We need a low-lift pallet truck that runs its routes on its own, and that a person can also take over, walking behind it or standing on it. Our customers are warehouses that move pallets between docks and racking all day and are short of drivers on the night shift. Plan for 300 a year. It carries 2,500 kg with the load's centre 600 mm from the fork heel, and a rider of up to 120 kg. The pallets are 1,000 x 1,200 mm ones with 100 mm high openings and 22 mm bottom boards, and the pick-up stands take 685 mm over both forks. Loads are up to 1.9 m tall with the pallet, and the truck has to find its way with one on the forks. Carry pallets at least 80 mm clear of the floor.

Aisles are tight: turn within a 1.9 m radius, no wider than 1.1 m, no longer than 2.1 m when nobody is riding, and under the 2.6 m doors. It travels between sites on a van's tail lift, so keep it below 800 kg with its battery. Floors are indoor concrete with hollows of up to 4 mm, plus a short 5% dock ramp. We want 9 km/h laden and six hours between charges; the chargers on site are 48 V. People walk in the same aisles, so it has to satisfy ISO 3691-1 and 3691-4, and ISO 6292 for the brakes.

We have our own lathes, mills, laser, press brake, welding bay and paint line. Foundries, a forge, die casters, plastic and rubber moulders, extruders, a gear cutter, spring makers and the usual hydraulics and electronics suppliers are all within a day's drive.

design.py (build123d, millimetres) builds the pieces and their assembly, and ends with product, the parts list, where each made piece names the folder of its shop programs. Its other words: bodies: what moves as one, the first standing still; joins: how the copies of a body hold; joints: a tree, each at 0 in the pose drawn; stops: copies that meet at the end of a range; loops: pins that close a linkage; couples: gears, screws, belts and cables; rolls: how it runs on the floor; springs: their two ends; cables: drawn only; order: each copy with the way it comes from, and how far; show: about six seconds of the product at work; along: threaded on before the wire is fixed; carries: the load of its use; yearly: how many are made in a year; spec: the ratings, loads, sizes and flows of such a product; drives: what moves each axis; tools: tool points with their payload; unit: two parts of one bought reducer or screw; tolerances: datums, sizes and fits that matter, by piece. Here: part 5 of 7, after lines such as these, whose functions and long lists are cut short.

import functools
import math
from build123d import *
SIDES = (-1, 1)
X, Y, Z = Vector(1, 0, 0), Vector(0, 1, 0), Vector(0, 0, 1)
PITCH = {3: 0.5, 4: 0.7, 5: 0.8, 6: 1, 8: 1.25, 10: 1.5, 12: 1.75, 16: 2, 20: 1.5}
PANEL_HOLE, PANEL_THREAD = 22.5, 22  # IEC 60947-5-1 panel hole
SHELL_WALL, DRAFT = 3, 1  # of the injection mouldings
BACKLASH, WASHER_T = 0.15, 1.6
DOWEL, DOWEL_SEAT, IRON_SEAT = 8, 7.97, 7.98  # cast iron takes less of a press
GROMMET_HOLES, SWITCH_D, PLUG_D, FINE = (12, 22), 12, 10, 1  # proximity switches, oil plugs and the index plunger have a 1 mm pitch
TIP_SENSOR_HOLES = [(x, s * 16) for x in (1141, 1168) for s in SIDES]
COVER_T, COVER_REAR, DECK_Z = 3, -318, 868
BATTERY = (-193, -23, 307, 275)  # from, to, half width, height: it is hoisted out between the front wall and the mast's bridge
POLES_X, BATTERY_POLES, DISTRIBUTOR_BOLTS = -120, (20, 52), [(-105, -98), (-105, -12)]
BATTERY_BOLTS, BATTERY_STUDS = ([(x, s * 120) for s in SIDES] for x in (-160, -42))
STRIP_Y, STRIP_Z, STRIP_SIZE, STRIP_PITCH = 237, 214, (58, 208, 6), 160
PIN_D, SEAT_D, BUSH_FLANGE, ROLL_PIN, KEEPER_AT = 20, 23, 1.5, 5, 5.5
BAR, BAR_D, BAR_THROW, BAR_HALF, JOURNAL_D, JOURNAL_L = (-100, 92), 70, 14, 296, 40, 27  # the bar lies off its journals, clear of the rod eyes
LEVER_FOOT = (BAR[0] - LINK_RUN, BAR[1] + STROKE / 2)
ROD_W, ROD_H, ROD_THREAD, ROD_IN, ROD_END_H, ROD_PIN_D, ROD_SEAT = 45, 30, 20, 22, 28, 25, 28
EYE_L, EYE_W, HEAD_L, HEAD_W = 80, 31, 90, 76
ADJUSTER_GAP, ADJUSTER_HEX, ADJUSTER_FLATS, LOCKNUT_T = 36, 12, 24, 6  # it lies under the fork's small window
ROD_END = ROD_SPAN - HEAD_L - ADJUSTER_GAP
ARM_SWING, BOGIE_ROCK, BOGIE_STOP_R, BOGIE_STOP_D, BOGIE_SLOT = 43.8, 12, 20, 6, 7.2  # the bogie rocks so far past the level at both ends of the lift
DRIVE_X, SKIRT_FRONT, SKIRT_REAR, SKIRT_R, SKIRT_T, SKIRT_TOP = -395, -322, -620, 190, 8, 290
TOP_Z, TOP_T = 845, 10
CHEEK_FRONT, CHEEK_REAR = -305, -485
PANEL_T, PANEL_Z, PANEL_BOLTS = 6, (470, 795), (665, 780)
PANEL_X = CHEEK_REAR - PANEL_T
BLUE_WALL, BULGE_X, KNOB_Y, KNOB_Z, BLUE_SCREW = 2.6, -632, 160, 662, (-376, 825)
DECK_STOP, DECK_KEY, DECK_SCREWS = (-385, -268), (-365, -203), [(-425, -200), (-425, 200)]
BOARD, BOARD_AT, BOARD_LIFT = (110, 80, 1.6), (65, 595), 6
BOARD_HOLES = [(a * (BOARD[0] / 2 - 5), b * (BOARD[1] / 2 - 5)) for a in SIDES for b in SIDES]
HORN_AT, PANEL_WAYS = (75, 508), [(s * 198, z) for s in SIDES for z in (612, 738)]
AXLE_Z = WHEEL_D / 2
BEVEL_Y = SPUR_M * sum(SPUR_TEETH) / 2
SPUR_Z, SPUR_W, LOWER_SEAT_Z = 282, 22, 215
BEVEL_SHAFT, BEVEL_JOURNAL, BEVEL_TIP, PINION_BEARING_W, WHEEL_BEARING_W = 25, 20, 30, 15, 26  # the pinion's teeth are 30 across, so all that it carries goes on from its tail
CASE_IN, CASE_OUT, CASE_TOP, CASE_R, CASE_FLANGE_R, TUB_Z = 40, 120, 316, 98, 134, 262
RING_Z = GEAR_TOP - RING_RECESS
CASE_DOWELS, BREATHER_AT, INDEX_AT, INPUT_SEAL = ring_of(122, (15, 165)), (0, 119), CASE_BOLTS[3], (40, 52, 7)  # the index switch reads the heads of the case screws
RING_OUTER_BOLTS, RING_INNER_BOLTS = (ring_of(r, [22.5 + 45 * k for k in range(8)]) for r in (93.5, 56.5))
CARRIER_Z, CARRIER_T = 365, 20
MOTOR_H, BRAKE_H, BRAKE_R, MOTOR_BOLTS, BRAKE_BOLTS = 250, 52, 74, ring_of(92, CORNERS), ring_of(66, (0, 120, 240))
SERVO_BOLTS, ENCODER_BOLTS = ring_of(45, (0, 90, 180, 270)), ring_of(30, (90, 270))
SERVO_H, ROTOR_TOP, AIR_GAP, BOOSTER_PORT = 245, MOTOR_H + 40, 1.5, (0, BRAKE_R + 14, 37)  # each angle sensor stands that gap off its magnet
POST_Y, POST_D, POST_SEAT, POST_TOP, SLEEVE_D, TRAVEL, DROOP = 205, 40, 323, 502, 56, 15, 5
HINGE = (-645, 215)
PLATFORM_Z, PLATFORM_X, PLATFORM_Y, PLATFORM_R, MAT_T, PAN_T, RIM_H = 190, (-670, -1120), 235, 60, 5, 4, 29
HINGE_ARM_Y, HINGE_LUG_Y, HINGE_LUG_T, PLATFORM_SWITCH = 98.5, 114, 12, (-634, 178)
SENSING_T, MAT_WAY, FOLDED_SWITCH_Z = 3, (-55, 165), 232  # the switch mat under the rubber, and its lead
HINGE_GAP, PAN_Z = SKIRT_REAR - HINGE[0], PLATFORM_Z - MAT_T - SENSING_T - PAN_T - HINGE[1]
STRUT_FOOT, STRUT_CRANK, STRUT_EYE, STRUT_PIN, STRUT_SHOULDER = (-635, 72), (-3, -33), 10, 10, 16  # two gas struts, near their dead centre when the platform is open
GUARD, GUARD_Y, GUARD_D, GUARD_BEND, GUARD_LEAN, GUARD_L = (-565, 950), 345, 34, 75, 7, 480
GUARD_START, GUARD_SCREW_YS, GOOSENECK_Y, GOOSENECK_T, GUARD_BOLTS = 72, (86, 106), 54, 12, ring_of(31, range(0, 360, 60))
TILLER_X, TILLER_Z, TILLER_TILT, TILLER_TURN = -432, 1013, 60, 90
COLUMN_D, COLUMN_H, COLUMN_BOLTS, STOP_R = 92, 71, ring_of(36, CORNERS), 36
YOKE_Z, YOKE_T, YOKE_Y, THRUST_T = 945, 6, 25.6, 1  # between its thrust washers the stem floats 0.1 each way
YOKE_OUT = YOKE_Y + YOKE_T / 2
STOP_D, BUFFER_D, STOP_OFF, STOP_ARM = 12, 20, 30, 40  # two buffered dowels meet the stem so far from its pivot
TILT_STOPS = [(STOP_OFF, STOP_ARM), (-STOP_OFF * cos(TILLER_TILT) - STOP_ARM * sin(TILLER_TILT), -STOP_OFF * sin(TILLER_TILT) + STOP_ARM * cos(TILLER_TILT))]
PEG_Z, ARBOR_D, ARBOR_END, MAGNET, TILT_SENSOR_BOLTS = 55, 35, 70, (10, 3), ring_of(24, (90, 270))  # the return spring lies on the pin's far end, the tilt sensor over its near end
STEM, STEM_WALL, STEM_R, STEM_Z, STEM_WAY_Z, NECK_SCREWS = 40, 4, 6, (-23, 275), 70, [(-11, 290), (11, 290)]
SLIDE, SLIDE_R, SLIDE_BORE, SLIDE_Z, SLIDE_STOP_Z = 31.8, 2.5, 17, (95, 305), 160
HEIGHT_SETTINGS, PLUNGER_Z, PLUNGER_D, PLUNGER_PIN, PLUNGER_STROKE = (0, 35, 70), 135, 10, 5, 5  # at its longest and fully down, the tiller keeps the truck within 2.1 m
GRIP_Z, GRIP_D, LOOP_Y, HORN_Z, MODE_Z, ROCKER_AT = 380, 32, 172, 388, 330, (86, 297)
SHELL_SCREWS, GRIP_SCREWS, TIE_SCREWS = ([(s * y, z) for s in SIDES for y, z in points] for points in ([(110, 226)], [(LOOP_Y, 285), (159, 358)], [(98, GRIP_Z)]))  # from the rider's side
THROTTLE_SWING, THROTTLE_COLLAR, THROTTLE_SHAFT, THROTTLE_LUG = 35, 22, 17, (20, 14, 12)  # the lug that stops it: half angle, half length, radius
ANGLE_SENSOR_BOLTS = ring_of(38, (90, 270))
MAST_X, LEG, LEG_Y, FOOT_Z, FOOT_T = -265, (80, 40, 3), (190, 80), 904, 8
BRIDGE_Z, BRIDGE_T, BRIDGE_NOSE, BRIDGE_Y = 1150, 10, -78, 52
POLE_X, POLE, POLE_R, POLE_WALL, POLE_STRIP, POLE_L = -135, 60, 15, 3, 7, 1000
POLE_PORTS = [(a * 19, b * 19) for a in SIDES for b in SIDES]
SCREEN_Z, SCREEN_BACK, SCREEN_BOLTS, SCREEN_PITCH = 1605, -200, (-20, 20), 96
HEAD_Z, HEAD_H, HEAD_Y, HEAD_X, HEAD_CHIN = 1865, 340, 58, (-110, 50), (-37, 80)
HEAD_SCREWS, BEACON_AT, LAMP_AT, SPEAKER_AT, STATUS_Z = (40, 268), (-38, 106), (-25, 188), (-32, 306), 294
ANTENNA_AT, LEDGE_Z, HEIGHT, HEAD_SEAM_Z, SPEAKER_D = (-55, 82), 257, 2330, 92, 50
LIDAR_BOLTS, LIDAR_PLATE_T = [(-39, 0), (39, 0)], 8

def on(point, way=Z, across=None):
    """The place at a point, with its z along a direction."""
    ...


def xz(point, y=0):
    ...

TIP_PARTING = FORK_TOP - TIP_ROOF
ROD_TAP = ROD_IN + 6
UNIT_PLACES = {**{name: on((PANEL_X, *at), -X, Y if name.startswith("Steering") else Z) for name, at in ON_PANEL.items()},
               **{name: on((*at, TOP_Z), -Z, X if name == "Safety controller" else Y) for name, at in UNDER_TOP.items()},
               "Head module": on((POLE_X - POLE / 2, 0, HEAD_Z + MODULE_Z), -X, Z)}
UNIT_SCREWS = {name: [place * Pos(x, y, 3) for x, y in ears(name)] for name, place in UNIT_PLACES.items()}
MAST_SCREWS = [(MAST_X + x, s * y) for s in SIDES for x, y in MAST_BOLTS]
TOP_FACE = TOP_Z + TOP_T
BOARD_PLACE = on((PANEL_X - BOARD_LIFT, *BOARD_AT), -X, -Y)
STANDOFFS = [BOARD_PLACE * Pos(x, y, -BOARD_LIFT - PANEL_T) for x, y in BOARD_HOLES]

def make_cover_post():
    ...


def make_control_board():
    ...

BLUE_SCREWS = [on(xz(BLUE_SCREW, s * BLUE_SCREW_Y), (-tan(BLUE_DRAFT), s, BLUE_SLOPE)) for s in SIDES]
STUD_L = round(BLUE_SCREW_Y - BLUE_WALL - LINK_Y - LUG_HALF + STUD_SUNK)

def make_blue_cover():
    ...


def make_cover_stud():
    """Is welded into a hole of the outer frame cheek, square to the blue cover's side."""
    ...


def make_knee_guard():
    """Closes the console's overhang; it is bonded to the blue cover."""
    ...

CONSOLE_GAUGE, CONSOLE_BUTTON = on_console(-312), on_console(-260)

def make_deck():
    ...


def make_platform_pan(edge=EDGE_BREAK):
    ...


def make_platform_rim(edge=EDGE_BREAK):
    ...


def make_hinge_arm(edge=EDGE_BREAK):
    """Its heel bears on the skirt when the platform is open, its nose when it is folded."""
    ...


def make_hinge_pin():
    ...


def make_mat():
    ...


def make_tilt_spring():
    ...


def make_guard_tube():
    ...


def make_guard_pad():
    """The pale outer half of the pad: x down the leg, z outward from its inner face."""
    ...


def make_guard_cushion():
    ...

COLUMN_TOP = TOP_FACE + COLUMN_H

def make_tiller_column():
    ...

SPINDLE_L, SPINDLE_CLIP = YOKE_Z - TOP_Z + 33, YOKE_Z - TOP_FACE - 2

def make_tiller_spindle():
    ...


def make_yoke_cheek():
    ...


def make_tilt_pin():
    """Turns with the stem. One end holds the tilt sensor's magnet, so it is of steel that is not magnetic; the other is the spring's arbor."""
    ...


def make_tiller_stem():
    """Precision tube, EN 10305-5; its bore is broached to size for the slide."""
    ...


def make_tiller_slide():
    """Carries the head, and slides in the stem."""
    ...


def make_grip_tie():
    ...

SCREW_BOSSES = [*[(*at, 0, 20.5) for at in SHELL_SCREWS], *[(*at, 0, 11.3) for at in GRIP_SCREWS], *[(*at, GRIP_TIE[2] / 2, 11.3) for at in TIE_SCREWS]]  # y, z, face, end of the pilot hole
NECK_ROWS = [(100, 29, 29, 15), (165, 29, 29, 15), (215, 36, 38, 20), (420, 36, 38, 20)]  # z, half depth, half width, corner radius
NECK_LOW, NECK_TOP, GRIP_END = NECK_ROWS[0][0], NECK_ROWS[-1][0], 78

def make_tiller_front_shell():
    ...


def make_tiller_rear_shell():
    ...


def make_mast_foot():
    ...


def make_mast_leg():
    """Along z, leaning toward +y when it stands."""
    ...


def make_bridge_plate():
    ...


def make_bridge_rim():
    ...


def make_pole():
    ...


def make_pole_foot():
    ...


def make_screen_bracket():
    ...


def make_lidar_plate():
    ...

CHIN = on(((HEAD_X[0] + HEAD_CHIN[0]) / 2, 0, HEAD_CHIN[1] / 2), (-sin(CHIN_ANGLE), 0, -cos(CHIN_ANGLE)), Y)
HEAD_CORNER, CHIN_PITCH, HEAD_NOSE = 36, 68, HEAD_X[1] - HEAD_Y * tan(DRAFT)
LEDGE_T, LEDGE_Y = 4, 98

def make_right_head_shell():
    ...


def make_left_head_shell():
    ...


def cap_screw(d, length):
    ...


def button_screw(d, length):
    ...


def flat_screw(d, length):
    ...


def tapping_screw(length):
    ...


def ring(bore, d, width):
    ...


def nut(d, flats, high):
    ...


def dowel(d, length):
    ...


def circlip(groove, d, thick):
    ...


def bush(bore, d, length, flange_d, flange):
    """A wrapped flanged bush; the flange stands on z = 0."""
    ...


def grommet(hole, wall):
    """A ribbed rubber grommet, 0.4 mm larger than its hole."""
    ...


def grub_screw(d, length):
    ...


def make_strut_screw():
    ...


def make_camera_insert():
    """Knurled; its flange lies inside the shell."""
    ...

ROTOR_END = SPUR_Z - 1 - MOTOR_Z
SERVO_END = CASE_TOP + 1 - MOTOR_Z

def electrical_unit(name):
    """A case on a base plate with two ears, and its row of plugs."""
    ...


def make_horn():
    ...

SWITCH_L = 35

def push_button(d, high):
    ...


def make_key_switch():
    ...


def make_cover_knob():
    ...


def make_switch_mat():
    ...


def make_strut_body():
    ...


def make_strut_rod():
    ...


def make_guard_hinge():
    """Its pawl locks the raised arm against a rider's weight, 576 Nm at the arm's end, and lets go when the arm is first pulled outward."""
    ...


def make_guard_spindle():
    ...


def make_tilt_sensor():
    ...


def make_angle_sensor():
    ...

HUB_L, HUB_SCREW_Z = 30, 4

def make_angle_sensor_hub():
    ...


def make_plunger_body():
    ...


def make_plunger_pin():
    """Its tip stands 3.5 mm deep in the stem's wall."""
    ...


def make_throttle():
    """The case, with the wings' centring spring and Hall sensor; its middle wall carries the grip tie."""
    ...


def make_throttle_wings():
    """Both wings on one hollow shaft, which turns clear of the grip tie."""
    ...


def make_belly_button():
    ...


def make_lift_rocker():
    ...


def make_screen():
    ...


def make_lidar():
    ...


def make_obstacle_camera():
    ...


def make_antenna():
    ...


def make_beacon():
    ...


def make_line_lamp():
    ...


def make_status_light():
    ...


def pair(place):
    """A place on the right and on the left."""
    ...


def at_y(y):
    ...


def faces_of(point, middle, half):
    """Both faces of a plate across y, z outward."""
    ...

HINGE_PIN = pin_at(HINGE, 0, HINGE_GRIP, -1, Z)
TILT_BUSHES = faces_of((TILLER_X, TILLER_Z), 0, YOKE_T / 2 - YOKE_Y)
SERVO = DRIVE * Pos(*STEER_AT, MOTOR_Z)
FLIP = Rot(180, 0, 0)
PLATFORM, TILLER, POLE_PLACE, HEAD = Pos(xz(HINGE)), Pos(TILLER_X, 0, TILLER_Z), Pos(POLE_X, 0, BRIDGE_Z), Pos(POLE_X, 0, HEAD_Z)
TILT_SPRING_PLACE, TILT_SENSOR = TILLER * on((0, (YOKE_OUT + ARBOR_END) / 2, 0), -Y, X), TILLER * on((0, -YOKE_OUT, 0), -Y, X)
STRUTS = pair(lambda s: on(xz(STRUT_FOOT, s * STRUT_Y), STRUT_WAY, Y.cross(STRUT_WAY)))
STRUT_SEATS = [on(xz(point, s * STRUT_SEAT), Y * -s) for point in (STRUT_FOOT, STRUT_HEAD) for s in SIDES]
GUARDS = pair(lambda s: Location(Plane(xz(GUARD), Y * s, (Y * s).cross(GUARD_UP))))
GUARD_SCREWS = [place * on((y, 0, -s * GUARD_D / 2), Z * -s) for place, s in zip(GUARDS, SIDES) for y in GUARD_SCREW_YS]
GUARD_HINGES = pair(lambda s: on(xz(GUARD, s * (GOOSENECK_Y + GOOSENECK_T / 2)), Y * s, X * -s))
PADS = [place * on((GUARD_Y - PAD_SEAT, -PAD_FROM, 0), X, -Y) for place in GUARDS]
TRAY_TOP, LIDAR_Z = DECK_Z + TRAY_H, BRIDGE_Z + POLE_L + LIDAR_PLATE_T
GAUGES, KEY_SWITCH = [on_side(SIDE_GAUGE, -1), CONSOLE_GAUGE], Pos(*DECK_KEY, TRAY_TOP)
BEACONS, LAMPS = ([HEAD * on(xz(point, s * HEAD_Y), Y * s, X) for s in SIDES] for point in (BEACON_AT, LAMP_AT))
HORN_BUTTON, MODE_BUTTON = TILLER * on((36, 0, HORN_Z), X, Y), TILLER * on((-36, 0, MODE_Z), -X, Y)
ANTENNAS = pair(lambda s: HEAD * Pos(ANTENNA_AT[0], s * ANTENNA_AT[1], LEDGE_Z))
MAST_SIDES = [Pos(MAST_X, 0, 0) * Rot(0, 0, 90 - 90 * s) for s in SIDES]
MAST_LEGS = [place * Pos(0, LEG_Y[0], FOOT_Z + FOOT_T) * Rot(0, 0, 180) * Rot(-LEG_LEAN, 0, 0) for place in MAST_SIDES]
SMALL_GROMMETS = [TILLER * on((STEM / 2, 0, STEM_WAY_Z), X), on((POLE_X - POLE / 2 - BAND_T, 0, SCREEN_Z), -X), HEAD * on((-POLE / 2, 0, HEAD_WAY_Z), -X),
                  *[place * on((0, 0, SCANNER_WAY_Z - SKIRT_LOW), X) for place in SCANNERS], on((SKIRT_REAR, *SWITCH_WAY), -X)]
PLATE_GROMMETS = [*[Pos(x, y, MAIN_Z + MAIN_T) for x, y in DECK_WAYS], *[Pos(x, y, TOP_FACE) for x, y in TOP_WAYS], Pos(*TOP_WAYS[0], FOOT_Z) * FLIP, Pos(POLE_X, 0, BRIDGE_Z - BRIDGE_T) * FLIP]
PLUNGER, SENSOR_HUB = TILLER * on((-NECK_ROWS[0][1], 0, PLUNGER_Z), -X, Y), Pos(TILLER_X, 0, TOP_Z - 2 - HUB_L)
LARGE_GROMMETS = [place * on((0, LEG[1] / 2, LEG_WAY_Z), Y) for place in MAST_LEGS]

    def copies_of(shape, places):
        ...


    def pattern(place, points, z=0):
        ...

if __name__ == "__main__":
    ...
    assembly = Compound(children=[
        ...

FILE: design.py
        UNIT_PLACES["Traction controller"] * electrical_unit("Traction controller"),  # Traction controller-1
        UNIT_PLACES["Steering controller"] * electrical_unit("Steering controller"),  # Steering controller-1
        UNIT_PLACES["Main contactor"] * electrical_unit("Main contactor"),  # Main contactor-1
        UNIT_PLACES["Fuse block"] * electrical_unit("Fuse block"),  # Fuse block-1
        UNIT_PLACES["Steering fuse"] * electrical_unit("Steering fuse"),  # Steering fuse-1
        UNIT_PLACES["Navigation computer"] * electrical_unit("Navigation computer"),  # Navigation computer-1
        UNIT_PLACES["Safety controller"] * electrical_unit("Safety controller"),  # Safety controller-1
        UNIT_PLACES["Network switch"] * electrical_unit("Network switch"),  # Network switch-1
        UNIT_PLACES["Converter"] * electrical_unit("Converter"),  # Converter-1
        UNIT_PLACES["Head module"] * electrical_unit("Head module"),  # Head module-1
        *copies_of(cap_screw(5, 10), [place for places in UNIT_SCREWS.values() for place in places]),  # Unit screw
        BOARD_PLACE * make_control_board(),  # Control board-1
        *copies_of(ring(3, 4.2, BOARD_LIFT + PANEL_T), STANDOFFS),  # Standoff
        *copies_of(cap_screw(3, 8), pattern(BOARD_PLACE, BOARD_HOLES, BOARD[2])),  # Board screw

        on((PANEL_X, *HORN_AT), -X) * make_horn(),  # Horn-1
        *copies_of(make_cover_post(), pair(lambda s: on((PANEL_X, s * KNOB_Y, KNOB_Z), -X))),  # Cover post
        *copies_of(button_screw(8, 16), pair(lambda s: on((CHEEK_REAR, s * KNOB_Y, KNOB_Z), X))),  # Cover post screw
        Location() * make_blue_cover(),  # Blue cover-1
        *copies_of(make_cover_stud(), [place * Pos(0, 0, -BLUE_WALL - STUD_L) for place in BLUE_SCREWS]),  # Cover stud
        *copies_of(button_screw(6, 12), [place * Pos(0, 0, WASHER_T) for place in BLUE_SCREWS]),  # Blue cover screw
        Location() * make_knee_guard(),  # Knee guard-1
        *copies_of(make_cover_knob(), pair(lambda s: on((BULGE_X, s * KNOB_Y, KNOB_Z), -X))),  # Cover knob
        Pos(0, 0, DECK_Z) * make_deck(),  # Deck-1
        *copies_of(button_screw(6, 12), pattern(Location(), DECK_SCREWS, TRAY_TOP + WASHER_T)),  # Deck screw
        *copies_of(ring(6.4, 18, WASHER_T), [*pattern(Location(), DECK_SCREWS, TRAY_TOP), *BLUE_SCREWS]),  # Cover washer
        KEY_SWITCH * make_key_switch(),  # Key switch-1
        CONSOLE_BUTTON * push_button(30, 6),  # Reset button-1

        PLATFORM * make_platform_pan(),  # Platform pan-1
        PLATFORM * make_platform_rim(),  # Platform rim-1
        *copies_of(make_hinge_arm(), pair(lambda s: PLATFORM * at_y(s * HINGE_ARM_Y))),  # Hinge arm
        PLATFORM * Pos(0, 0, PAN_Z + PAN_T) * make_switch_mat(),  # Switch mat-1
        PLATFORM * Pos(0, 0, PAN_Z + PAN_T + SENSING_T) * make_mat(),  # Mat-1
        HINGE_PIN[0] * make_hinge_pin(),  # Hinge pin-1
        *copies_of(make_strut_body(), STRUTS),  # Strut body
        *copies_of(make_strut_rod(), STRUTS),  # Strut rod
        *copies_of(ring(STRUT_PIN + 0.2, 16, 5.5), STRUT_SEATS),  # Strut spacer
        *copies_of(make_strut_screw(), [place * Pos(0, 0, STRUT_SHOULDER) for place in STRUT_SEATS]),  # Strut screw
        *copies_of(make_guard_hinge(), GUARD_HINGES),  # Guard hinge
        *copies_of(cap_screw(6, 20), [bolt for place in GUARD_HINGES for bolt in pattern(place, GUARD_BOLTS, 10)]),  # Guard hinge screw
        *copies_of(make_guard_spindle(), GUARDS),  # Guard spindle
        *copies_of(make_guard_tube(), GUARDS),  # Guard tube
        *copies_of(cap_screw(10, 35), GUARD_SCREWS),  # Guard screw
        *copies_of(make_guard_pad(), PADS),  # Guard pad
        *copies_of(make_guard_cushion(), [place * FLIP for place in PADS]),  # Guard cushion

        Pos(TILLER_X, 0, TOP_FACE) * make_tiller_column(),  # Tiller column-1
        *copies_of(cap_screw(8, 20), [bolt * FLIP for bolt in pattern(Pos(TILLER_X, 0, TOP_Z), COLUMN_BOLTS)]),  # Column screw
        *copies_of(ring(25, 32, 12), [Pos(TILLER_X, 0, z) for z in (TOP_FACE + 2, COLUMN_TOP - 12)]),  # Tiller bearing inner
        *copies_of(ring(32.6, 47, 12), [Pos(TILLER_X, 0, z) for z in (TOP_FACE + 2, COLUMN_TOP - 12)]),  # Tiller bearing outer
        Pos(TILLER_X, 0, YOKE_Z) * make_tiller_spindle(),  # Tiller spindle-1
        Pos(TILLER_X, 0, YOKE_Z - SPINDLE_CLIP - 1.25) * circlip(23.9, 30, 1.2),  # Spindle circlip-1
        Pos(TILLER_X + STOP_R, 0, YOKE_Z - 26) * dowel(DOWEL, 26),  # Turn stop-1
        *copies_of(make_yoke_cheek(), pair(lambda s: TILLER * at_y(s * YOKE_Y))),  # Yoke cheek
        *copies_of(dowel(STOP_D, 65), [TILLER * on(xz(point, -YOKE_OUT), Y) for point in TILT_STOPS]),  # Tilt stop
        *copies_of(ring(STOP_D - 0.2, BUFFER_D, STEM), [TILLER * on(xz(point, -STEM / 2), Y) for point in TILT_STOPS]),  # Tilt buffer
        TILLER * on((0, 0, 0), Y, X) * make_tilt_pin(),  # Tilt pin-1
        TILLER * on((-STEM / 2, 0, 0), X) * ring(3, ROLL_PIN, STEM),  # Tilt roll pin-1
        *copies_of(ring(20.1, 28, THRUST_T), faces_of((TILLER_X, TILLER_Z), 0, STEM / 2)),  # Tilt washer
        TILLER * on((0, 0.5 - YOKE_OUT, 0), Y) * ring(2, *MAGNET),  # Tilt magnet-1
        TILT_SENSOR * make_tilt_sensor(),  # Tilt sensor-1
        *copies_of(button_screw(4, 8), pattern(TILT_SENSOR, TILT_SENSOR_BOLTS, 3)),  # Tilt sensor screw
        TILLER * on((0, -STEM / 2, PEG_Z), Y) * dowel(DOWEL, 90),  # Spring peg-1
        Pos(TILLER_X, 0, TOP_Z) * FLIP * make_angle_sensor(),  # Angle sensor-1
        SENSOR_HUB * make_angle_sensor_hub(),  # Angle sensor hub-1
        SENSOR_HUB * on((-17.5, 0, HUB_SCREW_Z), -X) * grub_screw(4, 5),  # Hub screw-1
        *copies_of(cap_screw(4, 10), [bolt * FLIP for bolt in pattern(Pos(TILLER_X, 0, TOP_Z - 3), ANGLE_SENSOR_BOLTS)]),  # Angle sensor screw
        TILLER * make_tiller_stem(),  # Tiller stem-1
        TILLER * make_tiller_slide(),  # Tiller slide-1
        TILLER * on((SLIDE / 2, 0, SLIDE_STOP_Z), X) * cap_screw(4, 6),  # Slide stop-1
        PLUNGER * make_plunger_body(),  # Plunger body-1
        PLUNGER * make_plunger_pin(),  # Plunger pin-1
        PLUNGER * Pos(0, 0, -SHELL_WALL - 5) * nut(PLUNGER_D, 16, 5),  # Plunger nut-1
        *copies_of(bush(PIN_D, SEAT_D, YOKE_T + BUSH_FLANGE, 30, BUSH_FLANGE), TILT_BUSHES),  # Tilt bush
        TILT_SPRING_PLACE * make_tilt_spring(),  # Tilt spring-1
        TILLER * make_tiller_front_shell(),  # Tiller front shell-1
        TILLER * Rot(0, 0, 180) * make_tiller_rear_shell(),  # Tiller rear shell-1
        *copies_of(button_screw(5, 30), [TILLER * on((k * NECK_ROWS[-1][1], y, z), X * k) for k in SIDES for y, z in NECK_SCREWS]),  # Neck screw
        *copies_of(tapping_screw(16), [TILLER * on((-SHELL_WALL - face, y, z), -X) for y, z, face, _ in SCREW_BOSSES if (y, z) not in GRIP_SCREWS]),  # Tiller shell screw
        *copies_of(tapping_screw(13), [TILLER * on((-SHELL_WALL, y, z), -X) for y, z in GRIP_SCREWS]),  # Grip screw
        TILLER * Pos(0, 0, GRIP_Z) * make_grip_tie(),  # Grip tie-1
        TILLER * Pos(0, 0, GRIP_Z) * make_throttle(),  # Throttle-1
        TILLER * Pos(0, 0, GRIP_Z) * make_throttle_wings(),  # Throttle wings-1
        TILLER * Pos(0, 0, NECK_TOP) * make_belly_button(),  # Belly button-1
        *copies_of(make_lift_rocker(), pair(lambda s: TILLER * Pos(0, s * ROCKER_AT[0], ROCKER_AT[1]))),  # Lift rocker
        HORN_BUTTON * push_button(34, 5),  # Horn button-1
        MODE_BUTTON * push_button(34, 5),  # Mode button-1

        *copies_of(make_mast_foot(), [place * Pos(0, 0, FOOT_Z) for place in MAST_SIDES]),  # Mast foot
        *copies_of(make_mast_leg(), MAST_LEGS),  # Mast leg
        *copies_of(grommet(GROMMET_HOLES[1], 4), LARGE_GROMMETS),  # Large grommet
        *copies_of(grommet(GROMMET_HOLES[0], 10), SMALL_GROMMETS),  # Small grommet
        *copies_of(grommet(GROMMET_HOLES[1], 10), PLATE_GROMMETS),  # Plate grommet
        Pos(0, 0, BRIDGE_Z) * make_bridge_plate(),  # Bridge plate-1
        Pos(0, 0, BRIDGE_Z) * make_bridge_rim(),  # Bridge rim-1
        *copies_of(button_screw(10, 25), pattern(Location(), MAST_SCREWS, FOOT_Z + FOOT_T)),  # Mast screw
        POLE_PLACE * make_pole(),  # Pole-1
        POLE_PLACE * make_pole_foot(),  # Pole foot-1
        *copies_of(cap_screw(8, 30), [bolt * FLIP for bolt in pattern(POLE_PLACE, POLE_PORTS, -BRIDGE_T)]),  # Pole screw
        Pos(POLE_X, 0, SCREEN_Z) * make_screen_bracket(),  # Screen bracket-1
        Pos(SCREEN_BACK, 0, SCREEN_Z) * make_screen(),  # Screen-1
        *copies_of(button_screw(6, 10), [*[on((POLE_X - POLE / 2 - 3, 0, SCREEN_Z + z), -X) for z in SCREEN_BOLTS], *pair(lambda s: on((SCREEN_BACK + 3, s * SCREEN_PITCH / 2, SCREEN_Z), X))]),  # Screen screw
        POLE_PLACE * Pos(0, 0, POLE_L) * make_lidar_plate(),  # Lidar plate-1
        *copies_of(flat_screw(8, 25), pattern(Pos(POLE_X, 0, LIDAR_Z), POLE_PORTS)),  # Lidar plate screw
        Pos(POLE_X, 0, LIDAR_Z) * make_lidar(),  # Lidar-1
        *copies_of(cap_screw(4, 10), pattern(Pos(POLE_X, 0, LIDAR_Z + 3), LIDAR_BOLTS)),  # Lidar screw
        HEAD * make_right_head_shell(),  # Right head shell-1
        HEAD * make_left_head_shell(),  # Left head shell-1
        *copies_of(button_screw(5, 10), [HEAD * on((0, s * (POLE / 2 + SHELL_WALL), z), Y * s) for s in SIDES for z in HEAD_SCREWS]),  # Head screw
        *copies_of(make_beacon(), BEACONS),  # Beacon
        *copies_of(make_line_lamp(), LAMPS),  # Line lamp
        *copies_of(make_antenna(), ANTENNAS),  # Antenna
        *copies_of(nut(12, 18, 6), [place * Pos(0, 0, -LEDGE_T - 6) for place in ANTENNAS]),  # Antenna nut
        *copies_of(make_status_light(), [HEAD * Pos(0, 0, STATUS_Z) * turn for turn in (FLIP, Location())]),  # Status light
        HEAD * on(xz(SPEAKER_AT, SHELL_WALL - HEAD_Y), Y) * dowel(SPEAKER_D, 12),  # Speaker-1
        HEAD * CHIN * make_obstacle_camera(),  # Obstacle camera-1
        *copies_of(make_camera_insert(), pair(lambda s: HEAD * CHIN * Pos(s * CHIN_PITCH / 2, 0, 0))),  # Camera insert
        *copies_of(button_screw(4, 10), pair(lambda s: HEAD * CHIN * Pos(s * CHIN_PITCH / 2, 0, 3))),  # Obstacle camera screw
    ])


# The product

GREY, BLUE, BLACK, SILVER = "#505153 paint", "#62b2f4 paint", "#333436 plastic", "#d6d6d8 paint"
S235, S355, DC01, C45, ALLOY = "mild steel S235", "structural steel S355", "steel DC01", "steel C45", "alloy steel 42CrMo4"
MADE = {
    (S235, GREY): ["Main deck", "Skirt", "Gap strip", "Strut lug", "Base plate", "Top plate", "Mast post", "Deck spacer", "Pinion guard", "Hinge lug", "Scanner hood", "Front wall", "Battery shelf", "Battery guide", "Bulkhead", "Cover spacer", "Cover stud",
                   "Right cover", "Left cover", "Arch face", "Arch band", "Arch soffit", "Arch tray", "Arch spacer", "Lid bracket", "Mast leg", "Screen bracket"],
    (S355, GREY): ["Frame cheek", "Side plate", "Bearing block", "Inner spine", "Lift lug", "Fork channel", "Carrier", "Guide sleeve", "Lift lever", "Rod lever", "Upper link", "Tiller spindle", "Tiller column",
                   "Heel beam", "Heel gusset", "Top rib", "Gooseneck", "Gooseneck tie", "Mast foot", "Bridge plate", "Bridge rim", "Tiller stem", "Yoke cheek", "Torsion bar", "Push rod", "Rod eye"],
    (S235, BLUE): ["Platform pan", "Platform rim"],
    (S355, BLUE): ["Hinge arm"],
    (S355, SILVER): ["Guard tube"],
    (S235, "zinc steel"): ["Spring cap", "Cover post", "Caster shim"],
    (S355, "zinc steel"): ["Rocker", "Grip tie"],
    (C45, "zinc steel"): ["Bar housing", "Rod head", "Entry wheel"],
    ("stainless steel 316", "steel"): ["Tilt pin"],
    (ALLOY, "zinc steel"): ["Rod adjuster"],
    (C45, "steel"): ["Case cover", "Wheel hub", "Roller core", "Roller axle", "Guide post", "Spur spacer", "Steering gear", "Pilot ring"],
    ("case-hardening steel 16MnCr5", "steel"): ["Motor pinion", "Spur wheel", "Steering pinion"],
    (ALLOY, "steel"): ["Wheel shaft", "Link pin", "Rod pin", "Arm pin", "Ear pin", "Trunnion", "Hinge pin"],
    ("cast steel", GREY): ["Fork tip", "Roller arm"],
    ("cast iron", GREY): ["Gear case"],
    ("spring steel", "blackened steel"): ["Suspension spring"],
    ("TPU", "#f6f2c4 plastic"): ["Roller tyre"],
    ("rubber NBR", "#69696b plastic"): ["Mat"],
    ("foam", "#dcdcde plastic"): ["Guard pad"],
    ("foam", "#27303c plastic"): ["Guard cushion"],
    ("ABS", BLACK): ["Lid", "Deck", "Knee guard"],
    ("ABS", "#62b2f4 plastic"): ["Blue cover"],
    ("PA6-GF30", BLACK): ["Tiller front shell", "Tiller rear shell"],
    ("ABS", "#48494b plastic"): ["Right head shell", "Left head shell"],
    ("ABS", "#d6d6d8 plastic"): ["Pole foot"],
    ("aluminium 6063-T6", "aluminium"): ["Pole", "Tiller slide"],
    ("aluminium 5052-H32", "aluminium"): ["Electrical panel", "Lidar plate"],
    ("FR4", "green plastic"): ["Control board"],
}
STANDARD = {
    "ISO4762 M3x8": ["Board screw"], "ISO4762 M4x6": ["Slide stop"], "ISO4762 M4x10": ["Encoder screw", "Angle sensor screw", "Lidar screw"], "ISO4762 M5x10": ["Unit screw", "Distributor screw"],
    "ISO4762 M5x20": ["Scanner screw"], "ISO4762 M6x16": ["Panel screw"], "ISO4762 M6x20": ["Case cover screw", "Steering motor screw", "Guard hinge screw"], "ISO4762 M6x65": ["Brake screw"],
    "ISO4762 M8x20": ["Pack screw", "Column screw"], "ISO4762 M8x30": ["Ring screw", "Pole screw"], "ISO4762 M8x40": ["Case screw"],
    "ISO4762 M10x25": ["Battery screw"], "ISO4762 M10x30": ["Motor screw", "Caster screw"], "ISO4762 M10x35": ["Housing screw", "Guard screw"], "ISO4762 M12x25": ["Wheel screw"], "ISO4762 M16x35": ["Post screw"],
    "ISO7380 M4x8": ["Strip screw", "Tilt sensor screw"], "ISO7380 M4x10": ["Obstacle camera screw"], "ISO7380 M5x10": ["Head screw"], "ISO7380 M5x16": ["Socket screw"], "ISO7380 M5x30": ["Neck screw"], "ISO7380 M6x10": ["Screen screw", "Camera screw"],
    "ISO7380 M6x12": ["Deck screw", "Blue cover screw"], "ISO7380 M6x16": ["Pinion screw"], "ISO7380 M8x16": ["Side cover screw", "Cover post screw"], "ISO7380 M8x20": ["Arch screw"],
    "ISO7380 M8x25": ["Cover stay screw"], "ISO7380 M10x25": ["Mast screw"],
    "ISO10642 M4x16": ["Tip sensor screw"], "ISO10642 M8x25": ["Lidar plate screw"], "ISO10642 M8x35": ["Carrier screw"],
    "ISO4026 M4x5": ["Hub screw"], "TAPPING 4.2x16": ["Tiller shell screw"], "TAPPING 4.2x13": ["Grip screw"], "ISO4035 M12": ["Antenna nut"], "ISO7040 M5": ["Socket nut"],
    "ORING 160x2": ["Cover O-ring"], "STANDOFF M3x12": ["Standoff"],
    "BEARING 6204": ["Roller bearing inner", "Roller bearing outer"], "BEARING 6005": ["Tiller bearing inner", "Tiller bearing outer"],
}


def thread(male, d, start, way, length, pitch=None):
    return {"male": male, "d": d, "pitch": pitch or PITCH[d], "from": Vector(start), "to": Vector(start) + way * length}


def tapped(d, points, z, way, length):
    return [thread(False, d, (x, y, z), way, length) for x, y in points]


def stem(length=14):
    return [thread(True, PANEL_THREAD, (0, 0, 0), -Z, length, 1.5)]


def unit(name, finish, grams=None, threads=None, material=None, **more):
    words = {"bought": name, "finish": finish, "material": material or ("steel" if "steel" in finish else "bronze" if finish == "bronze" else "aluminium" if finish == "aluminium" else "ABS"), "grams": grams, "threads": threads}
    return {**{k: v for k, v in words.items() if v}, **more}


TRACTION, BRAKE_UNIT = "permanent-magnet traction motor 48 V 2.5 kW, 8 Nm, 24 Nm peak", "spring-applied brake 48 V 40 W with hydraulic booster: 9 Nm, and from 12 bar 0.3 Nm a bar more, to 32 Nm"
SERVO_UNIT, BEVEL_SET = "servo motor 48 V 750 W with 3 Nm spring-applied brake, two-channel absolute safety encoder and planetary gearbox 15:1", "spiral bevel gearbox set 6:43"
CYLINDER, CASTER, SLEWING = "single-acting hydraulic cylinder 45/35 x 120, 200 bar", "sprung swivel castor 115 x 50, polyurethane, 300 kg, 80 N/mm, 16 mm of travel to a buffer", "crossed-roller slewing bearing 90 x 210 x 27, sealed"
LOCKING_HINGE, ANGLE_SENSOR = "locking armrest hinge, 30 mm hardened spindle, 600 Nm locked, with end stops and a two-channel position switch", "hollow-shaft angle encoder 25 mm, two channels, 24 V"
INDEX_PLUNGER, SPHERICAL = "sprung index plunger M10x1, pin 5, stroke 5", "spherical plain bearing GE40 UK, 40 x 62 x 28, sealed"
GAS_STRUT, PRESS_ON_TYRE = "damped gas strut 8/18, stroke 50, 600 N, with eyes", "press-on tyre 250 x 75 x 210, cast NDI polyurethane (Vulkollan) 93 Shore A on a steel band, 1,200 kg"
BOUGHT = {
    "Battery": unit("LiFePO4 battery 48 V 100 Ah with BMS on CAN, protection, thermistors, a 250 A fuse behind its socket, and a charging port with contactor and 125 A fuse", "#2f3134 paint", 95000,
                    [*tapped(10, BATTERY_BOLTS, 0, Z, 20), *tapped(5, DISTRIBUTOR_BOLTS, BATTERY[3], -Z, 10)], "steel"),
    "Battery plug": unit("battery connector EN 1175, 80 V 160 A, keyed, with pull handle", "#8c8f93 plastic", 350),
    "Lid pull": unit("snap-in flush pull 44 x 80 for 3 mm panels", BLACK, 20, material="PA6"),
    "Lid stud": unit("ball stud 10 x 31 on a bonding base, for a 9 mm grommet", "black plastic", 4),
    "Signal distributor": unit("sensor distribution box 24 V with one trunk plug", "black plastic", 150),
    "Traction stator": unit(TRACTION, "aluminium", 14000, tapped(6, BRAKE_BOLTS, MOTOR_H, -Z, 16)),
    "Traction rotor": unit(TRACTION, "steel", 8000, [*tapped(6, [(0, 0)], ROTOR_END, Z, 16), *tapped(6, [(0, 0)], ROTOR_TOP, -Z, 12)]),
    "Encoder magnet": unit("encoder magnet screw M6x8, aluminium, with a diametral magnet 6 x 2.5", "aluminium", 5, [thread(True, 6, (0, 0, 0), -Z, 8)]),
    "Brake body": unit(BRAKE_UNIT, "zinc steel", 4600, tapped(4, ENCODER_BOLTS, BRAKE_H, -Z, 10)),
    "Brake disc": unit(BRAKE_UNIT, "steel", 500),
    "Rotor encoder": unit("magnetic safety encoder 5 V, two separate sine and cosine channels", "black plastic", 80),
    "Steering motor": unit(SERVO_UNIT, "#26272a paint", 5300, material="aluminium"),
    "Steering output": unit(SERVO_UNIT, "steel", 300, tapped(6, [(0, 0)], SERVO_END, Z, 16)),
    "Slewing outer ring": unit(SLEWING, "steel", 2900),
    "Slewing inner ring": unit(SLEWING, "steel", 2100, tapped(8, RING_INNER_BOLTS, 27, -Z, 25)),
    "Bevel pinion": unit(BEVEL_SET, "steel", 610, [thread(True, BEVEL_SHAFT, (0, 0, CASE_TOP), -Z, CASE_TOP - SPUR_Z - SPUR_W + 1.5, 1.5)]),
    "Pinion nut": unit("self-locking slotted nut KMK 5, M25x1.5", "steel", threads=[thread(False, BEVEL_SHAFT, (0, 0, 0), Z, 9, 1.5)]),
    "Crown wheel": unit(BEVEL_SET, "steel", 2300),
    **{name: unit("tapered roller bearing 33108", "steel", 250) for name in ("Wheel bearing cone", "Wheel bearing cup")},
    **{name: unit("tapered roller bearing 32005", "steel", 55) for name in ("Pinion bearing cone", "Pinion bearing cup")},
    **{name: unit("tapered roller bearing 32004", "steel", 50) for name in ("Tail bearing cone", "Tail bearing cup")},
    "Shaft seal": unit("radial shaft seal 50 x 65 x 8", "black rubber", 18, material="rubber NBR"),
    "Input seal": unit("radial shaft seal 40 x 52 x 7, FKM", "black rubber", 14, material="rubber FKM"),
    "Breather": unit("breather plug M10x1 with splash baffle", "brass", 12, [thread(True, PLUG_D, (0, 0, 0), -Z, 8, FINE)], "brass"),
    **{name: unit(f"{hand}-hand thin lock nut M20x1.5, 27 across flats", "zinc steel", threads=tapped(ROD_THREAD, [(0, 0)], 0, Z, LOCKNUT_T)) for name, hand in (("Locknut", "right"), ("Left-hand locknut", "left"))},
    "Crown key": unit("parallel key DIN 6885 A 12x8x32", "steel"),
    "Brake key": unit("parallel key DIN 6885 A 6x6x18", "steel"),
    **{name: unit(f"bearing shim ring {size}x0.5, picked to set {what}", "steel")
       for name, size, what in (("Bearing shim", "65x75", "backlash and preload"), ("Pinion shim", "40x47", "the pinion's mounting distance"), ("Tail shim", "36x42", "the pinion's preload"))},
    "Oil plug": unit("taper plug DIN 906 M10x1", "zinc steel", threads=[thread(True, PLUG_D, (0, 0, 0), -Z, 8, FINE)]),
    **{name: unit(f"hardened dowel pin ISO 8734 {size}", "steel") for name, size in (("Turn stop", "8x26"), ("Case dowel", "8x26"), ("Spring peg", "8x90"), ("Tilt stop", "12x65"), ("Entry pin", "12x120"))},
    "Tilt buffer": unit("polyurethane buffer sleeve 12 x 20 x 40, 95 Shore A", "black rubber", material="TPU"),
    "Tilt roll pin": unit("spring pin ISO 8752 5x40", "blackened steel"),
    "Tilt washer": unit("shim ring DIN 988 20x28x1", "steel"),
    "Tilt sensor": unit("two-channel Hall angle sensor 24 V", "black plastic", 25),
    "Tilt magnet": unit("diametral ring magnet 10 x 2 x 3", "nickel", 2, material="steel"),
    "Link shim": unit("shim ring DIN 988 20x28x1.5, picked to centre the fork frame", "steel"),
    "Bogie stop": unit("spring pin ISO 8752 6x30", "blackened steel"),
    "Plunger body": unit(INDEX_PLUNGER, "blackened steel", 12, [thread(True, PLUNGER_D, (0, 0, 0), -Z, 8.5, FINE)]),
    "Plunger pin": unit(INDEX_PLUNGER, "black plastic", 10, material="steel"),
    "Plunger nut": unit("thin nut ISO 8675 M10x1", "blackened steel", threads=[thread(False, PLUNGER_D, (0, 0, 0), Z, 5, FINE)]),
    "Switch nut": unit("sensor nut M12x1", "nickel", threads=[thread(False, SWITCH_D, (0, 0, 0), Z, 4, FINE)], material="brass"),
    "Camera insert": unit("flanged knurled press-in insert M4 x 6.5", "brass", threads=tapped(4, [(0, 0)], 0, -Z, 6.5), material="brass"),
    "Spur key": unit("parallel key DIN 6885 A 8x7x18", "steel"),
    "Pinion key": unit("parallel key DIN 6885 A 5x5x18", "steel"),
    "Post washer": unit("heavy washer DIN 7349 M16", "zinc steel"),
    "Cover washer": unit("wide washer ISO 7093 M6", "blackened steel"),
    **{name: unit(f"ribbed push-in grommet {size}", "black rubber", material="rubber EPDM")
       for name, size in (("Small grommet", "9 x 12 x 10"), ("Wall grommet", "9 x 12 x 6"), ("Large grommet", "19 x 22 x 4"), ("Plate grommet", "19 x 22 x 10"))},
    "Cable entry": unit("split cable entry grommet 90 x 50 for five cables", "black rubber", material="rubber EPDM"),
    "Pinion washer": unit("washer ISO 7094 M6", "zinc steel"),
    "Roller washer": unit("support washer DIN 988 20x28x2", "steel"),
    "Keeper pin": unit("spring pin ISO 8752 5x30", "blackened steel"),
    "Spindle circlip": unit("circlip DIN 471 25x1.2", "blackened steel", material="spring steel", flexible=True),
    "Shaft circlip": unit("circlip DIN 471 40x1.75", "blackened steel", material="spring steel", flexible=True),
    "Head roll pin": unit("spring pin ISO 8752 5x26", "blackened steel"),
    "Tip roll pin": unit("spring pin ISO 8752 5x24", "blackened steel"),
    **{name: unit("spring pin ISO 8752 5x35", "blackened steel") for name in ("Axle roll pin", "Trunnion roll pin")},
    "Link bush": unit("flanged plain bush 20x23x11.5, PTFE lined", "bronze"),
    **{name: unit(f"flanged plain bush {size}, lined with PTFE fabric, 140 MPa oscillating", "bronze") for name, size in (("Arm bush", "20x23x21.5"), ("Rod bush", "25x28x21.5"), ("Pivot bush", "25x28x21.5"))},
    "Entry bush": unit("flanged plain bush 12x14x17, PTFE lined", "bronze"),
    **{name: unit(SPHERICAL, "steel", 160) for name in ("Bar bearing inner", "Bar bearing outer")},
    "Guide bush": unit("flanged plain bush 40x44x26, PTFE lined", "bronze"),
    "Tilt bush": unit("flanged plain bush 20x23x7.5, PTFE lined", "bronze"),
    "Cylinder barrel": unit(CYLINDER, "black paint", 2600, material="steel"),
    "Cylinder ram": unit(CYLINDER, "chrome", 2400, material="steel"),
    "Power pack": unit("hydraulic power pack 48 V 4 kW with contactor, 2 l tank, check valve, 115 bar relief valve, lowering solenoid and flow valve", "aluminium", 19000),
    "Tyre band": unit(PRESS_ON_TYRE, "steel", 2000),
    "Drive tyre": unit(PRESS_ON_TYRE, "#c9a13a plastic", 1000, material="TPU"),
    "Caster mount": unit(CASTER, "zinc steel", 900),
    "Caster fork": unit(CASTER, "zinc steel", 1500),
    "Caster wheel": unit(CASTER, "#c9a13a plastic", 1500, material="TPU"),
    "Strut body": unit(GAS_STRUT, "black paint", 80, material="steel"),
    "Strut rod": unit(GAS_STRUT, "chrome", 45, material="steel"),
    "Strut screw": unit("shoulder screw ISO 7379 10x16, M8", "blackened steel", threads=[thread(True, 8, (0, 0, -STRUT_SHOULDER), -Z, 13)]),
    "Strut spacer": unit("spacer ring 10.2 x 16 x 5.5", "zinc steel"),
    "Switch mat": unit("pressure-sensitive safety mat 24 V, 3 mm, cut to shape", "#69696b plastic", 600, material="rubber NBR"),
    "Tilt spring": unit("torsion spring 5 x 50, 6.4 coils, 122 N mm a degree, wound up 24 degrees as drawn", "zinc steel", material="spring steel", grams=155),
    "Guard hinge": unit(LOCKING_HINGE, "zinc steel", 750),
    "Guard spindle": unit(LOCKING_HINGE, "steel", 500, tapped(10, [(y, 0) for y in GUARD_SCREW_YS], -12, Z, 24)),
    "Angle sensor": unit(ANGLE_SENSOR, "black plastic", 90),
    "Angle sensor hub": unit(ANGLE_SENSOR, "aluminium", 35, [thread(False, 4, (-17, 0, HUB_SCREW_Z), X, 4.5)]),
    "Traction controller": unit("traction motor controller 48 V 250 A with key input, precharge, brake output and safe torque off", "black plastic", 1700),
    "Steering controller": unit("servo motor controller 48 V 60 A with key input, precharge, brake output and safe torque off", "black plastic", 550),
    "Main contactor": unit("main contactor 48 V 250 A with mirror contact, coil 24 V", "black plastic", 480),
    "Fuse block": unit("fuse block 80 V with fuses of 250 A and 10 A, and a negative stud", "#c8b890 plastic", 280),
    "Steering fuse": unit("fuse holder 80 V with a 40 A fuse", "#c8b890 plastic", 50),
    "Navigation computer": unit("fanless navigation computer 24 V 25 W", "aluminium", 1100),
    "Safety controller": unit("two-channel safety controller 24 V 5 W with encoder inputs and CAN", "#e8c21a plastic", 400),
    "Network switch": unit("Ethernet switch 24 V 3 W with one powered port", "#30507c plastic", 200),
    "Converter": unit("isolated DC converter 48 V to 24 V 300 W, fused", "aluminium", 600),
    "Head module": unit("radio and lamp module 24 V 8 W with Wi-Fi, 5G and speaker amplifier", "black plastic", 120),
    "Horn": unit("horn 24 V 1.5 A", "zinc steel", 180, [thread(True, 6, (0, 0, 0), -Z, PANEL_T + 1)]),
    "Proximity switch": unit("inductive safety switch M12x1 24 V, two outputs, range 6 mm", "nickel", 25, [thread(True, SWITCH_D, (0, 0, 0), Z, SWITCH_L, FINE)], "brass"),
    "Scanner": unit("safety laser scanner 270 degrees 24 V 4 W", "black plastic", 300, tapped(5, [(0, -20), (0, 20)], 0, Z, 10)),
    "Touch edge": unit("safety touch edge 22 x 26, bent to shape", "black rubber", 900, material="rubber EPDM"),
    "Tip sensor": unit("photoelectric sensor 24 V", "black plastic", 60, tapped(4, TIP_SENSOR_HOLES, TIP_PARTING, -Z, 12)),
    "Load strip": unit("pressure strip sensor 24 V", SILVER, 150, tapped(4, [(k * STRIP_PITCH / 2, 0) for k in SIDES], 0, Z, 5), "aluminium"),
    "Pallet camera": unit("3D pallet camera 6 W, powered over Ethernet", "aluminium", 250),
    "Obstacle camera": unit("3D obstacle camera 24 V 4 W", "black plastic", 90),
    "Lidar": unit("3D lidar 360 degrees 24 V 7 W", "#22222e plastic", 270),
    "Screen": unit("touch screen 8 inch 24 V 12 W", "#414244 plastic", 1500, [thread(False, 6, (0, s * SCREEN_PITCH / 2, 0), -X, 10) for s in SIDES]),
    "Antenna": unit("rod antenna 2.4 and 5 GHz, M12 stud", "#e4e4e6 plastic", 50, [thread(True, 12, (0, 0, 0), -Z, 18)]),
    "Beacon": unit("LED turn lamp 24 V 2 W", "#ffe000 plastic", 50, stem()),
    "Line lamp": unit("LED warning line projector 24 V 6 W", "#48494b plastic", 300, stem()),
    "Status light": unit("LED status strip 24 V 1 W", "#19cfd0 plastic", 5),
    "Speaker": unit("speaker 50 mm 3 W", "black plastic", 30),
    "Stop button": unit("emergency stop button 22 mm, two contacts", "#ee2222 plastic", 70, stem(24)),
    "Stop collar": unit("emergency stop collar 22 mm", "#f5c416 plastic", 15),

    "Start button": unit("lit start button 22 mm with bezel, 24 V", "#a9c9b0 plastic", 50, stem(11)),
    "Reset button": unit("push button 22 mm", "black plastic", 20, stem(11)),
    "Horn button": unit("flat push button 22 mm, grey", "#787e88 plastic", 20, stem(11)),
    "Mode button": unit("flat push button 22 mm, blue", "#3a3ab0 plastic", 20, stem(11)),
    "Key switch": unit("key switch 22 mm with key, 48 V 15 A", "chrome", 50, stem(), "zinc"),
    "Gauge": unit("battery gauge and hour meter 24 V, CAN", "black plastic", 60, stem()),
    "Charge socket": unit("flange-mounted charging socket 48 V 100 A with pilot contact and flap, for a 77 x 57 cut-out and four M5 screws", "#3a3b3d plastic", 320),
    "Panel nut": unit("panel nut M22x1.5", "black plastic", 3, [thread(False, PANEL_THREAD, (0, 0, 0), Z, 5, 1.5)], "PA6"),
    "Cover knob": unit("knurled knob screw M8x16", "#e03030 plastic", 25, [thread(True, 8, (0, 0, 0), -Z, 16)], "steel"),
    **{name: unit("hollow-shaft butterfly throttle, 35 degrees each way, with centring spring, two-channel Hall sensor and CAN module 24 V", finish, grams)
       for name, finish, grams in (("Throttle", "black plastic", 60), ("Throttle wings", "#f59a1e plastic", 100))},
    "Belly button": unit("belly reverse switch, two contacts", "#ee2222 plastic", 70),
    "Lift rocker": unit("lift and lower rocker switch", "#5d5f63 plastic", 25),
}
PIECES = {**{name: {"folder": name.lower().replace(" ", "_"), "material": material, "finish": finish} for (material, finish), names in MADE.items() for name in names},
          **{name: {"bought": size} for size, names in STANDARD.items() for name in names}, **BOUGHT}
PIECES["Rod adjuster"]["threads"] = [thread(True, ROD_THREAD, (0, 0, s * (ADJUSTER_GAP / 2 + ROD_IN)), Z * -s, (ADJUSTER_GAP - ADJUSTER_HEX) / 2 + ROD_IN - 3) for s in SIDES]
PIECES["Push rod"]["threads"] = [thread(False, ROD_THREAD, (ROD_END, 0, 0), -X, ROD_TAP)]
PIECES["Rod head"]["threads"] = [thread(False, ROD_THREAD, (-HEAD_L, 0, 0), X, ROD_TAP)]


def each(name, *numbers):
    """The copies of a piece: so many, or from one number to another."""
    first, last = (1, *numbers)[-2:]
    return [f"{name}-{k}" for k in range(first, last + 1)]


def one(*names, k=1):
    return [f"{name}-{k}" for name in names]


def share(name, count, k):
    """The k-th lot of so many copies."""
    return each(name, count * (k - 1) + 1, count * k)


HANDS = ((1, -1, "right"), (2, 1, "left"))  # copy number, side, word
BOX_FITTINGS = [*each("Stop collar", 2), *each("Stop button", 2), *each("Start button", 2), *each("Charge socket", 2), *each("Socket screw", 8), *each("Socket nut", 8), "Gauge-1", *each("Panel nut", 5)]
BODIES = {
    "drive frame": ["Main deck-1"],
    "carrier": [*one("Carrier", "Pilot ring", "Pinion guard", "Slewing inner ring", "Traction stator", "Brake body", "Rotor encoder", "Steering motor"), *each("Guide sleeve", 2), *each("Guide bush", 4), *each("Carrier screw", 8),
                *each("Motor screw", 4), *each("Brake screw", 3), *each("Encoder screw", 2), *each("Steering motor screw", 4), *one("Proximity switch", "Switch nut", k=5)],
    "gear case": [*one("Gear case", "Shaft seal", "Case cover", "Cover O-ring", "Steering gear", "Slewing outer ring", "Input seal", "Breather"), *each("Case dowel", 4), *each("Wheel bearing cup", 2),
                  *one("Pinion bearing cup", "Pinion shim", "Tail bearing cup", "Tail shim"), *each("Bearing shim", 2), *each("Oil plug", 2), *each("Case cover screw", 6), *each("Case screw", 6), *each("Ring screw", 8)],
    "drive wheel": [*one("Wheel shaft", "Crown key", "Crown wheel", "Shaft circlip", "Wheel hub", "Tyre band", "Drive tyre"), *each("Wheel bearing cone", 2), *each("Wheel screw", 5)],
    "bevel shaft": one("Bevel pinion", "Spur key", "Spur wheel", "Spur spacer", "Pinion nut", "Pinion bearing cone", "Tail bearing cone"),
    "rotor": one("Traction rotor", "Encoder magnet", "Brake disc", "Brake key", "Motor pinion", "Pinion key", "Pinion washer", "Pinion screw"),
    "steering shaft": [*one("Steering output", "Steering pinion"), *one("Pinion key", "Pinion washer", "Pinion screw", k=2)],
    "lever": ["Torsion bar-1", *each("Lift lever", 2), *each("Rod lever", 2), *each("Link bush", 4), *each("Rod bush", 4), *each("Bar bearing inner", 2)],
    "fork frame": [*one("Front wall", "Battery shelf", "Bulkhead", "Arch face", "Arch band", "Arch soffit", "Arch tray", "Pallet camera", "Battery", "Lid", "Lid pull", "Right cover", "Left cover"),
                   *one("Heel beam", "Battery plug", "Signal distributor", "Cable entry"), *each("Distributor screw", 2), *each("Wall grommet", 5),
                   *[copy for name in ("Side plate", "Bearing block", "Inner spine", "Heel gusset", "Fork channel", "Fork tip", "Bar housing", "Bar bearing outer", "Arm pin", "Tip roll pin", "Entry pin", "Tip sensor", "Load strip",
                                       "Camera screw", "Battery screw", "Lid bracket", "Lid stud") for copy in each(name, 2)],
                   *[copy for name in ("Lift lug", "Arch spacer", "Arch screw", "Strip screw", "Battery guide") for copy in each(name, 4)],
                   *each("Cover spacer", 12), *each("Side cover screw", 6), *each("Cover stay screw", 6), *each("Housing screw", 8), *each("Tip sensor screw", 8), *each("Link pin", 7, 10), *each("Keeper pin", 7, 10), *each("Link shim", 9, 12), *BOX_FITTINGS],
    "platform": [*one("Platform pan", "Platform rim", "Switch mat", "Mat"), *each("Hinge arm", 2), *each("Link bush", 13, 14), *each("Strut spacer", 3, 4), *each("Strut screw", 3, 4)],
    "yoke": [*one("Tiller spindle", "Spindle circlip", "Turn stop", "Angle sensor hub", "Hub screw", "Tilt sensor"),
             *[copy for name in ("Yoke cheek", "Tilt stop", "Tilt buffer", "Tilt bush", "Tilt sensor screw", "Tiller bearing inner") for copy in each(name, 2)]],
    "tiller": [*one("Tiller stem", "Small grommet", "Spring peg", "Tilt pin", "Tilt roll pin", "Tilt magnet"), *each("Tilt washer", 2)],
    "tiller head": [*one("Tiller slide", "Slide stop", "Tiller front shell", "Tiller rear shell", "Throttle", "Grip tie", "Belly button", "Horn button", "Mode button", "Plunger body", "Plunger nut"),
                    *each("Neck screw", 4), *each("Tiller shell screw", 4), *each("Grip screw", 4), *each("Lift rocker", 2), *each("Panel nut", 14, 15)],
    "plunger": ["Plunger pin-1"],
    "throttle": ["Throttle wings-1"],
}


def hinge(name, base, moves, at, axis, *span, **more):
    return {"name": name, "type": "hinge", "on": base, "moves": moves, "at": at, "axis": axis, **({"range": span} if span else {}), **more}


def slide(name, base, moves, at, *span, axis=Z, **more):
    return {"name": name, "type": "slide", "on": base, "moves": moves, "at": at, "axis": axis, "range": span, **more}


GUARD_SWING, BOGIE_RANGE = 90 - GUARD_LEAN, (-BOGIE_ROCK, ARM_SWING + BOGIE_ROCK)
JOINTS = [
    slide("suspension", "drive frame", "carrier", (DRIVE_X, POST_Y, CARRIER_Z), -DROOP, TRAVEL),  # the wheel follows a hollow in the floor, or its own wear, below the castors
    hinge("steer", "carrier", "gear case", (DRIVE_X, 0, RING_Z + 13), Z, -90, 90),
    hinge("steering pinion", "carrier", "steering shaft", SERVO.position, Z),
    hinge("drive", "gear case", "drive wheel", (DRIVE_X, BEVEL_Y, AXLE_Z), Y),
    hinge("bevel pinion", "gear case", "bevel shaft", (DRIVE_X, BEVEL_Y, SPUR_Z), Z),
    hinge("traction rotor", "gear case", "rotor", (DRIVE_X, 0, RING_Z - INPUT_SEAL[2] / 2), Z),
    hinge("lever", "drive frame", "lever", xz(LEVER_FOOT), -Y),
    hinge("fork heel", "lever", "fork frame", xz(BAR), Y),
    hinge("platform", "drive frame", "platform", xz(HINGE), Y, 0, 90, holds_by="hand"),  # open, its 29 Nm of weight outdo the struts' 10; folded, they hold it with 32 Nm
    hinge("tiller turn", "drive frame", "yoke", (TILLER_X, 0, COLUMN_TOP), Z, -TILLER_TURN, TILLER_TURN),
    hinge("tiller tilt", "yoke", "tiller", (TILLER_X, 0, TILLER_Z), -Y, 0, TILLER_TILT),
    slide("tiller height", "tiller", "tiller head", (TILLER_X, 0, TILLER_Z + SLIDE_STOP_Z), 0, HEIGHT_SETTINGS[-1], after={"plunger": PLUNGER_STROKE}, holds_by=one("Plunger pin", "Tiller stem")),
    slide("plunger", "tiller head", "plunger", PLUNGER.position, 0, PLUNGER_STROKE, axis=-X, holds_by=one("Plunger body", "Plunger pin")),
    hinge("throttle", "tiller head", "throttle", (TILLER_X, 0, TILLER_Z + GRIP_Z), Y, -THROTTLE_SWING, THROTTLE_SWING, holds_by=one("Throttle", "Throttle wings")),
]
LOOPS, ROLLING = [], [["drive", "Drive tyre-1"]]
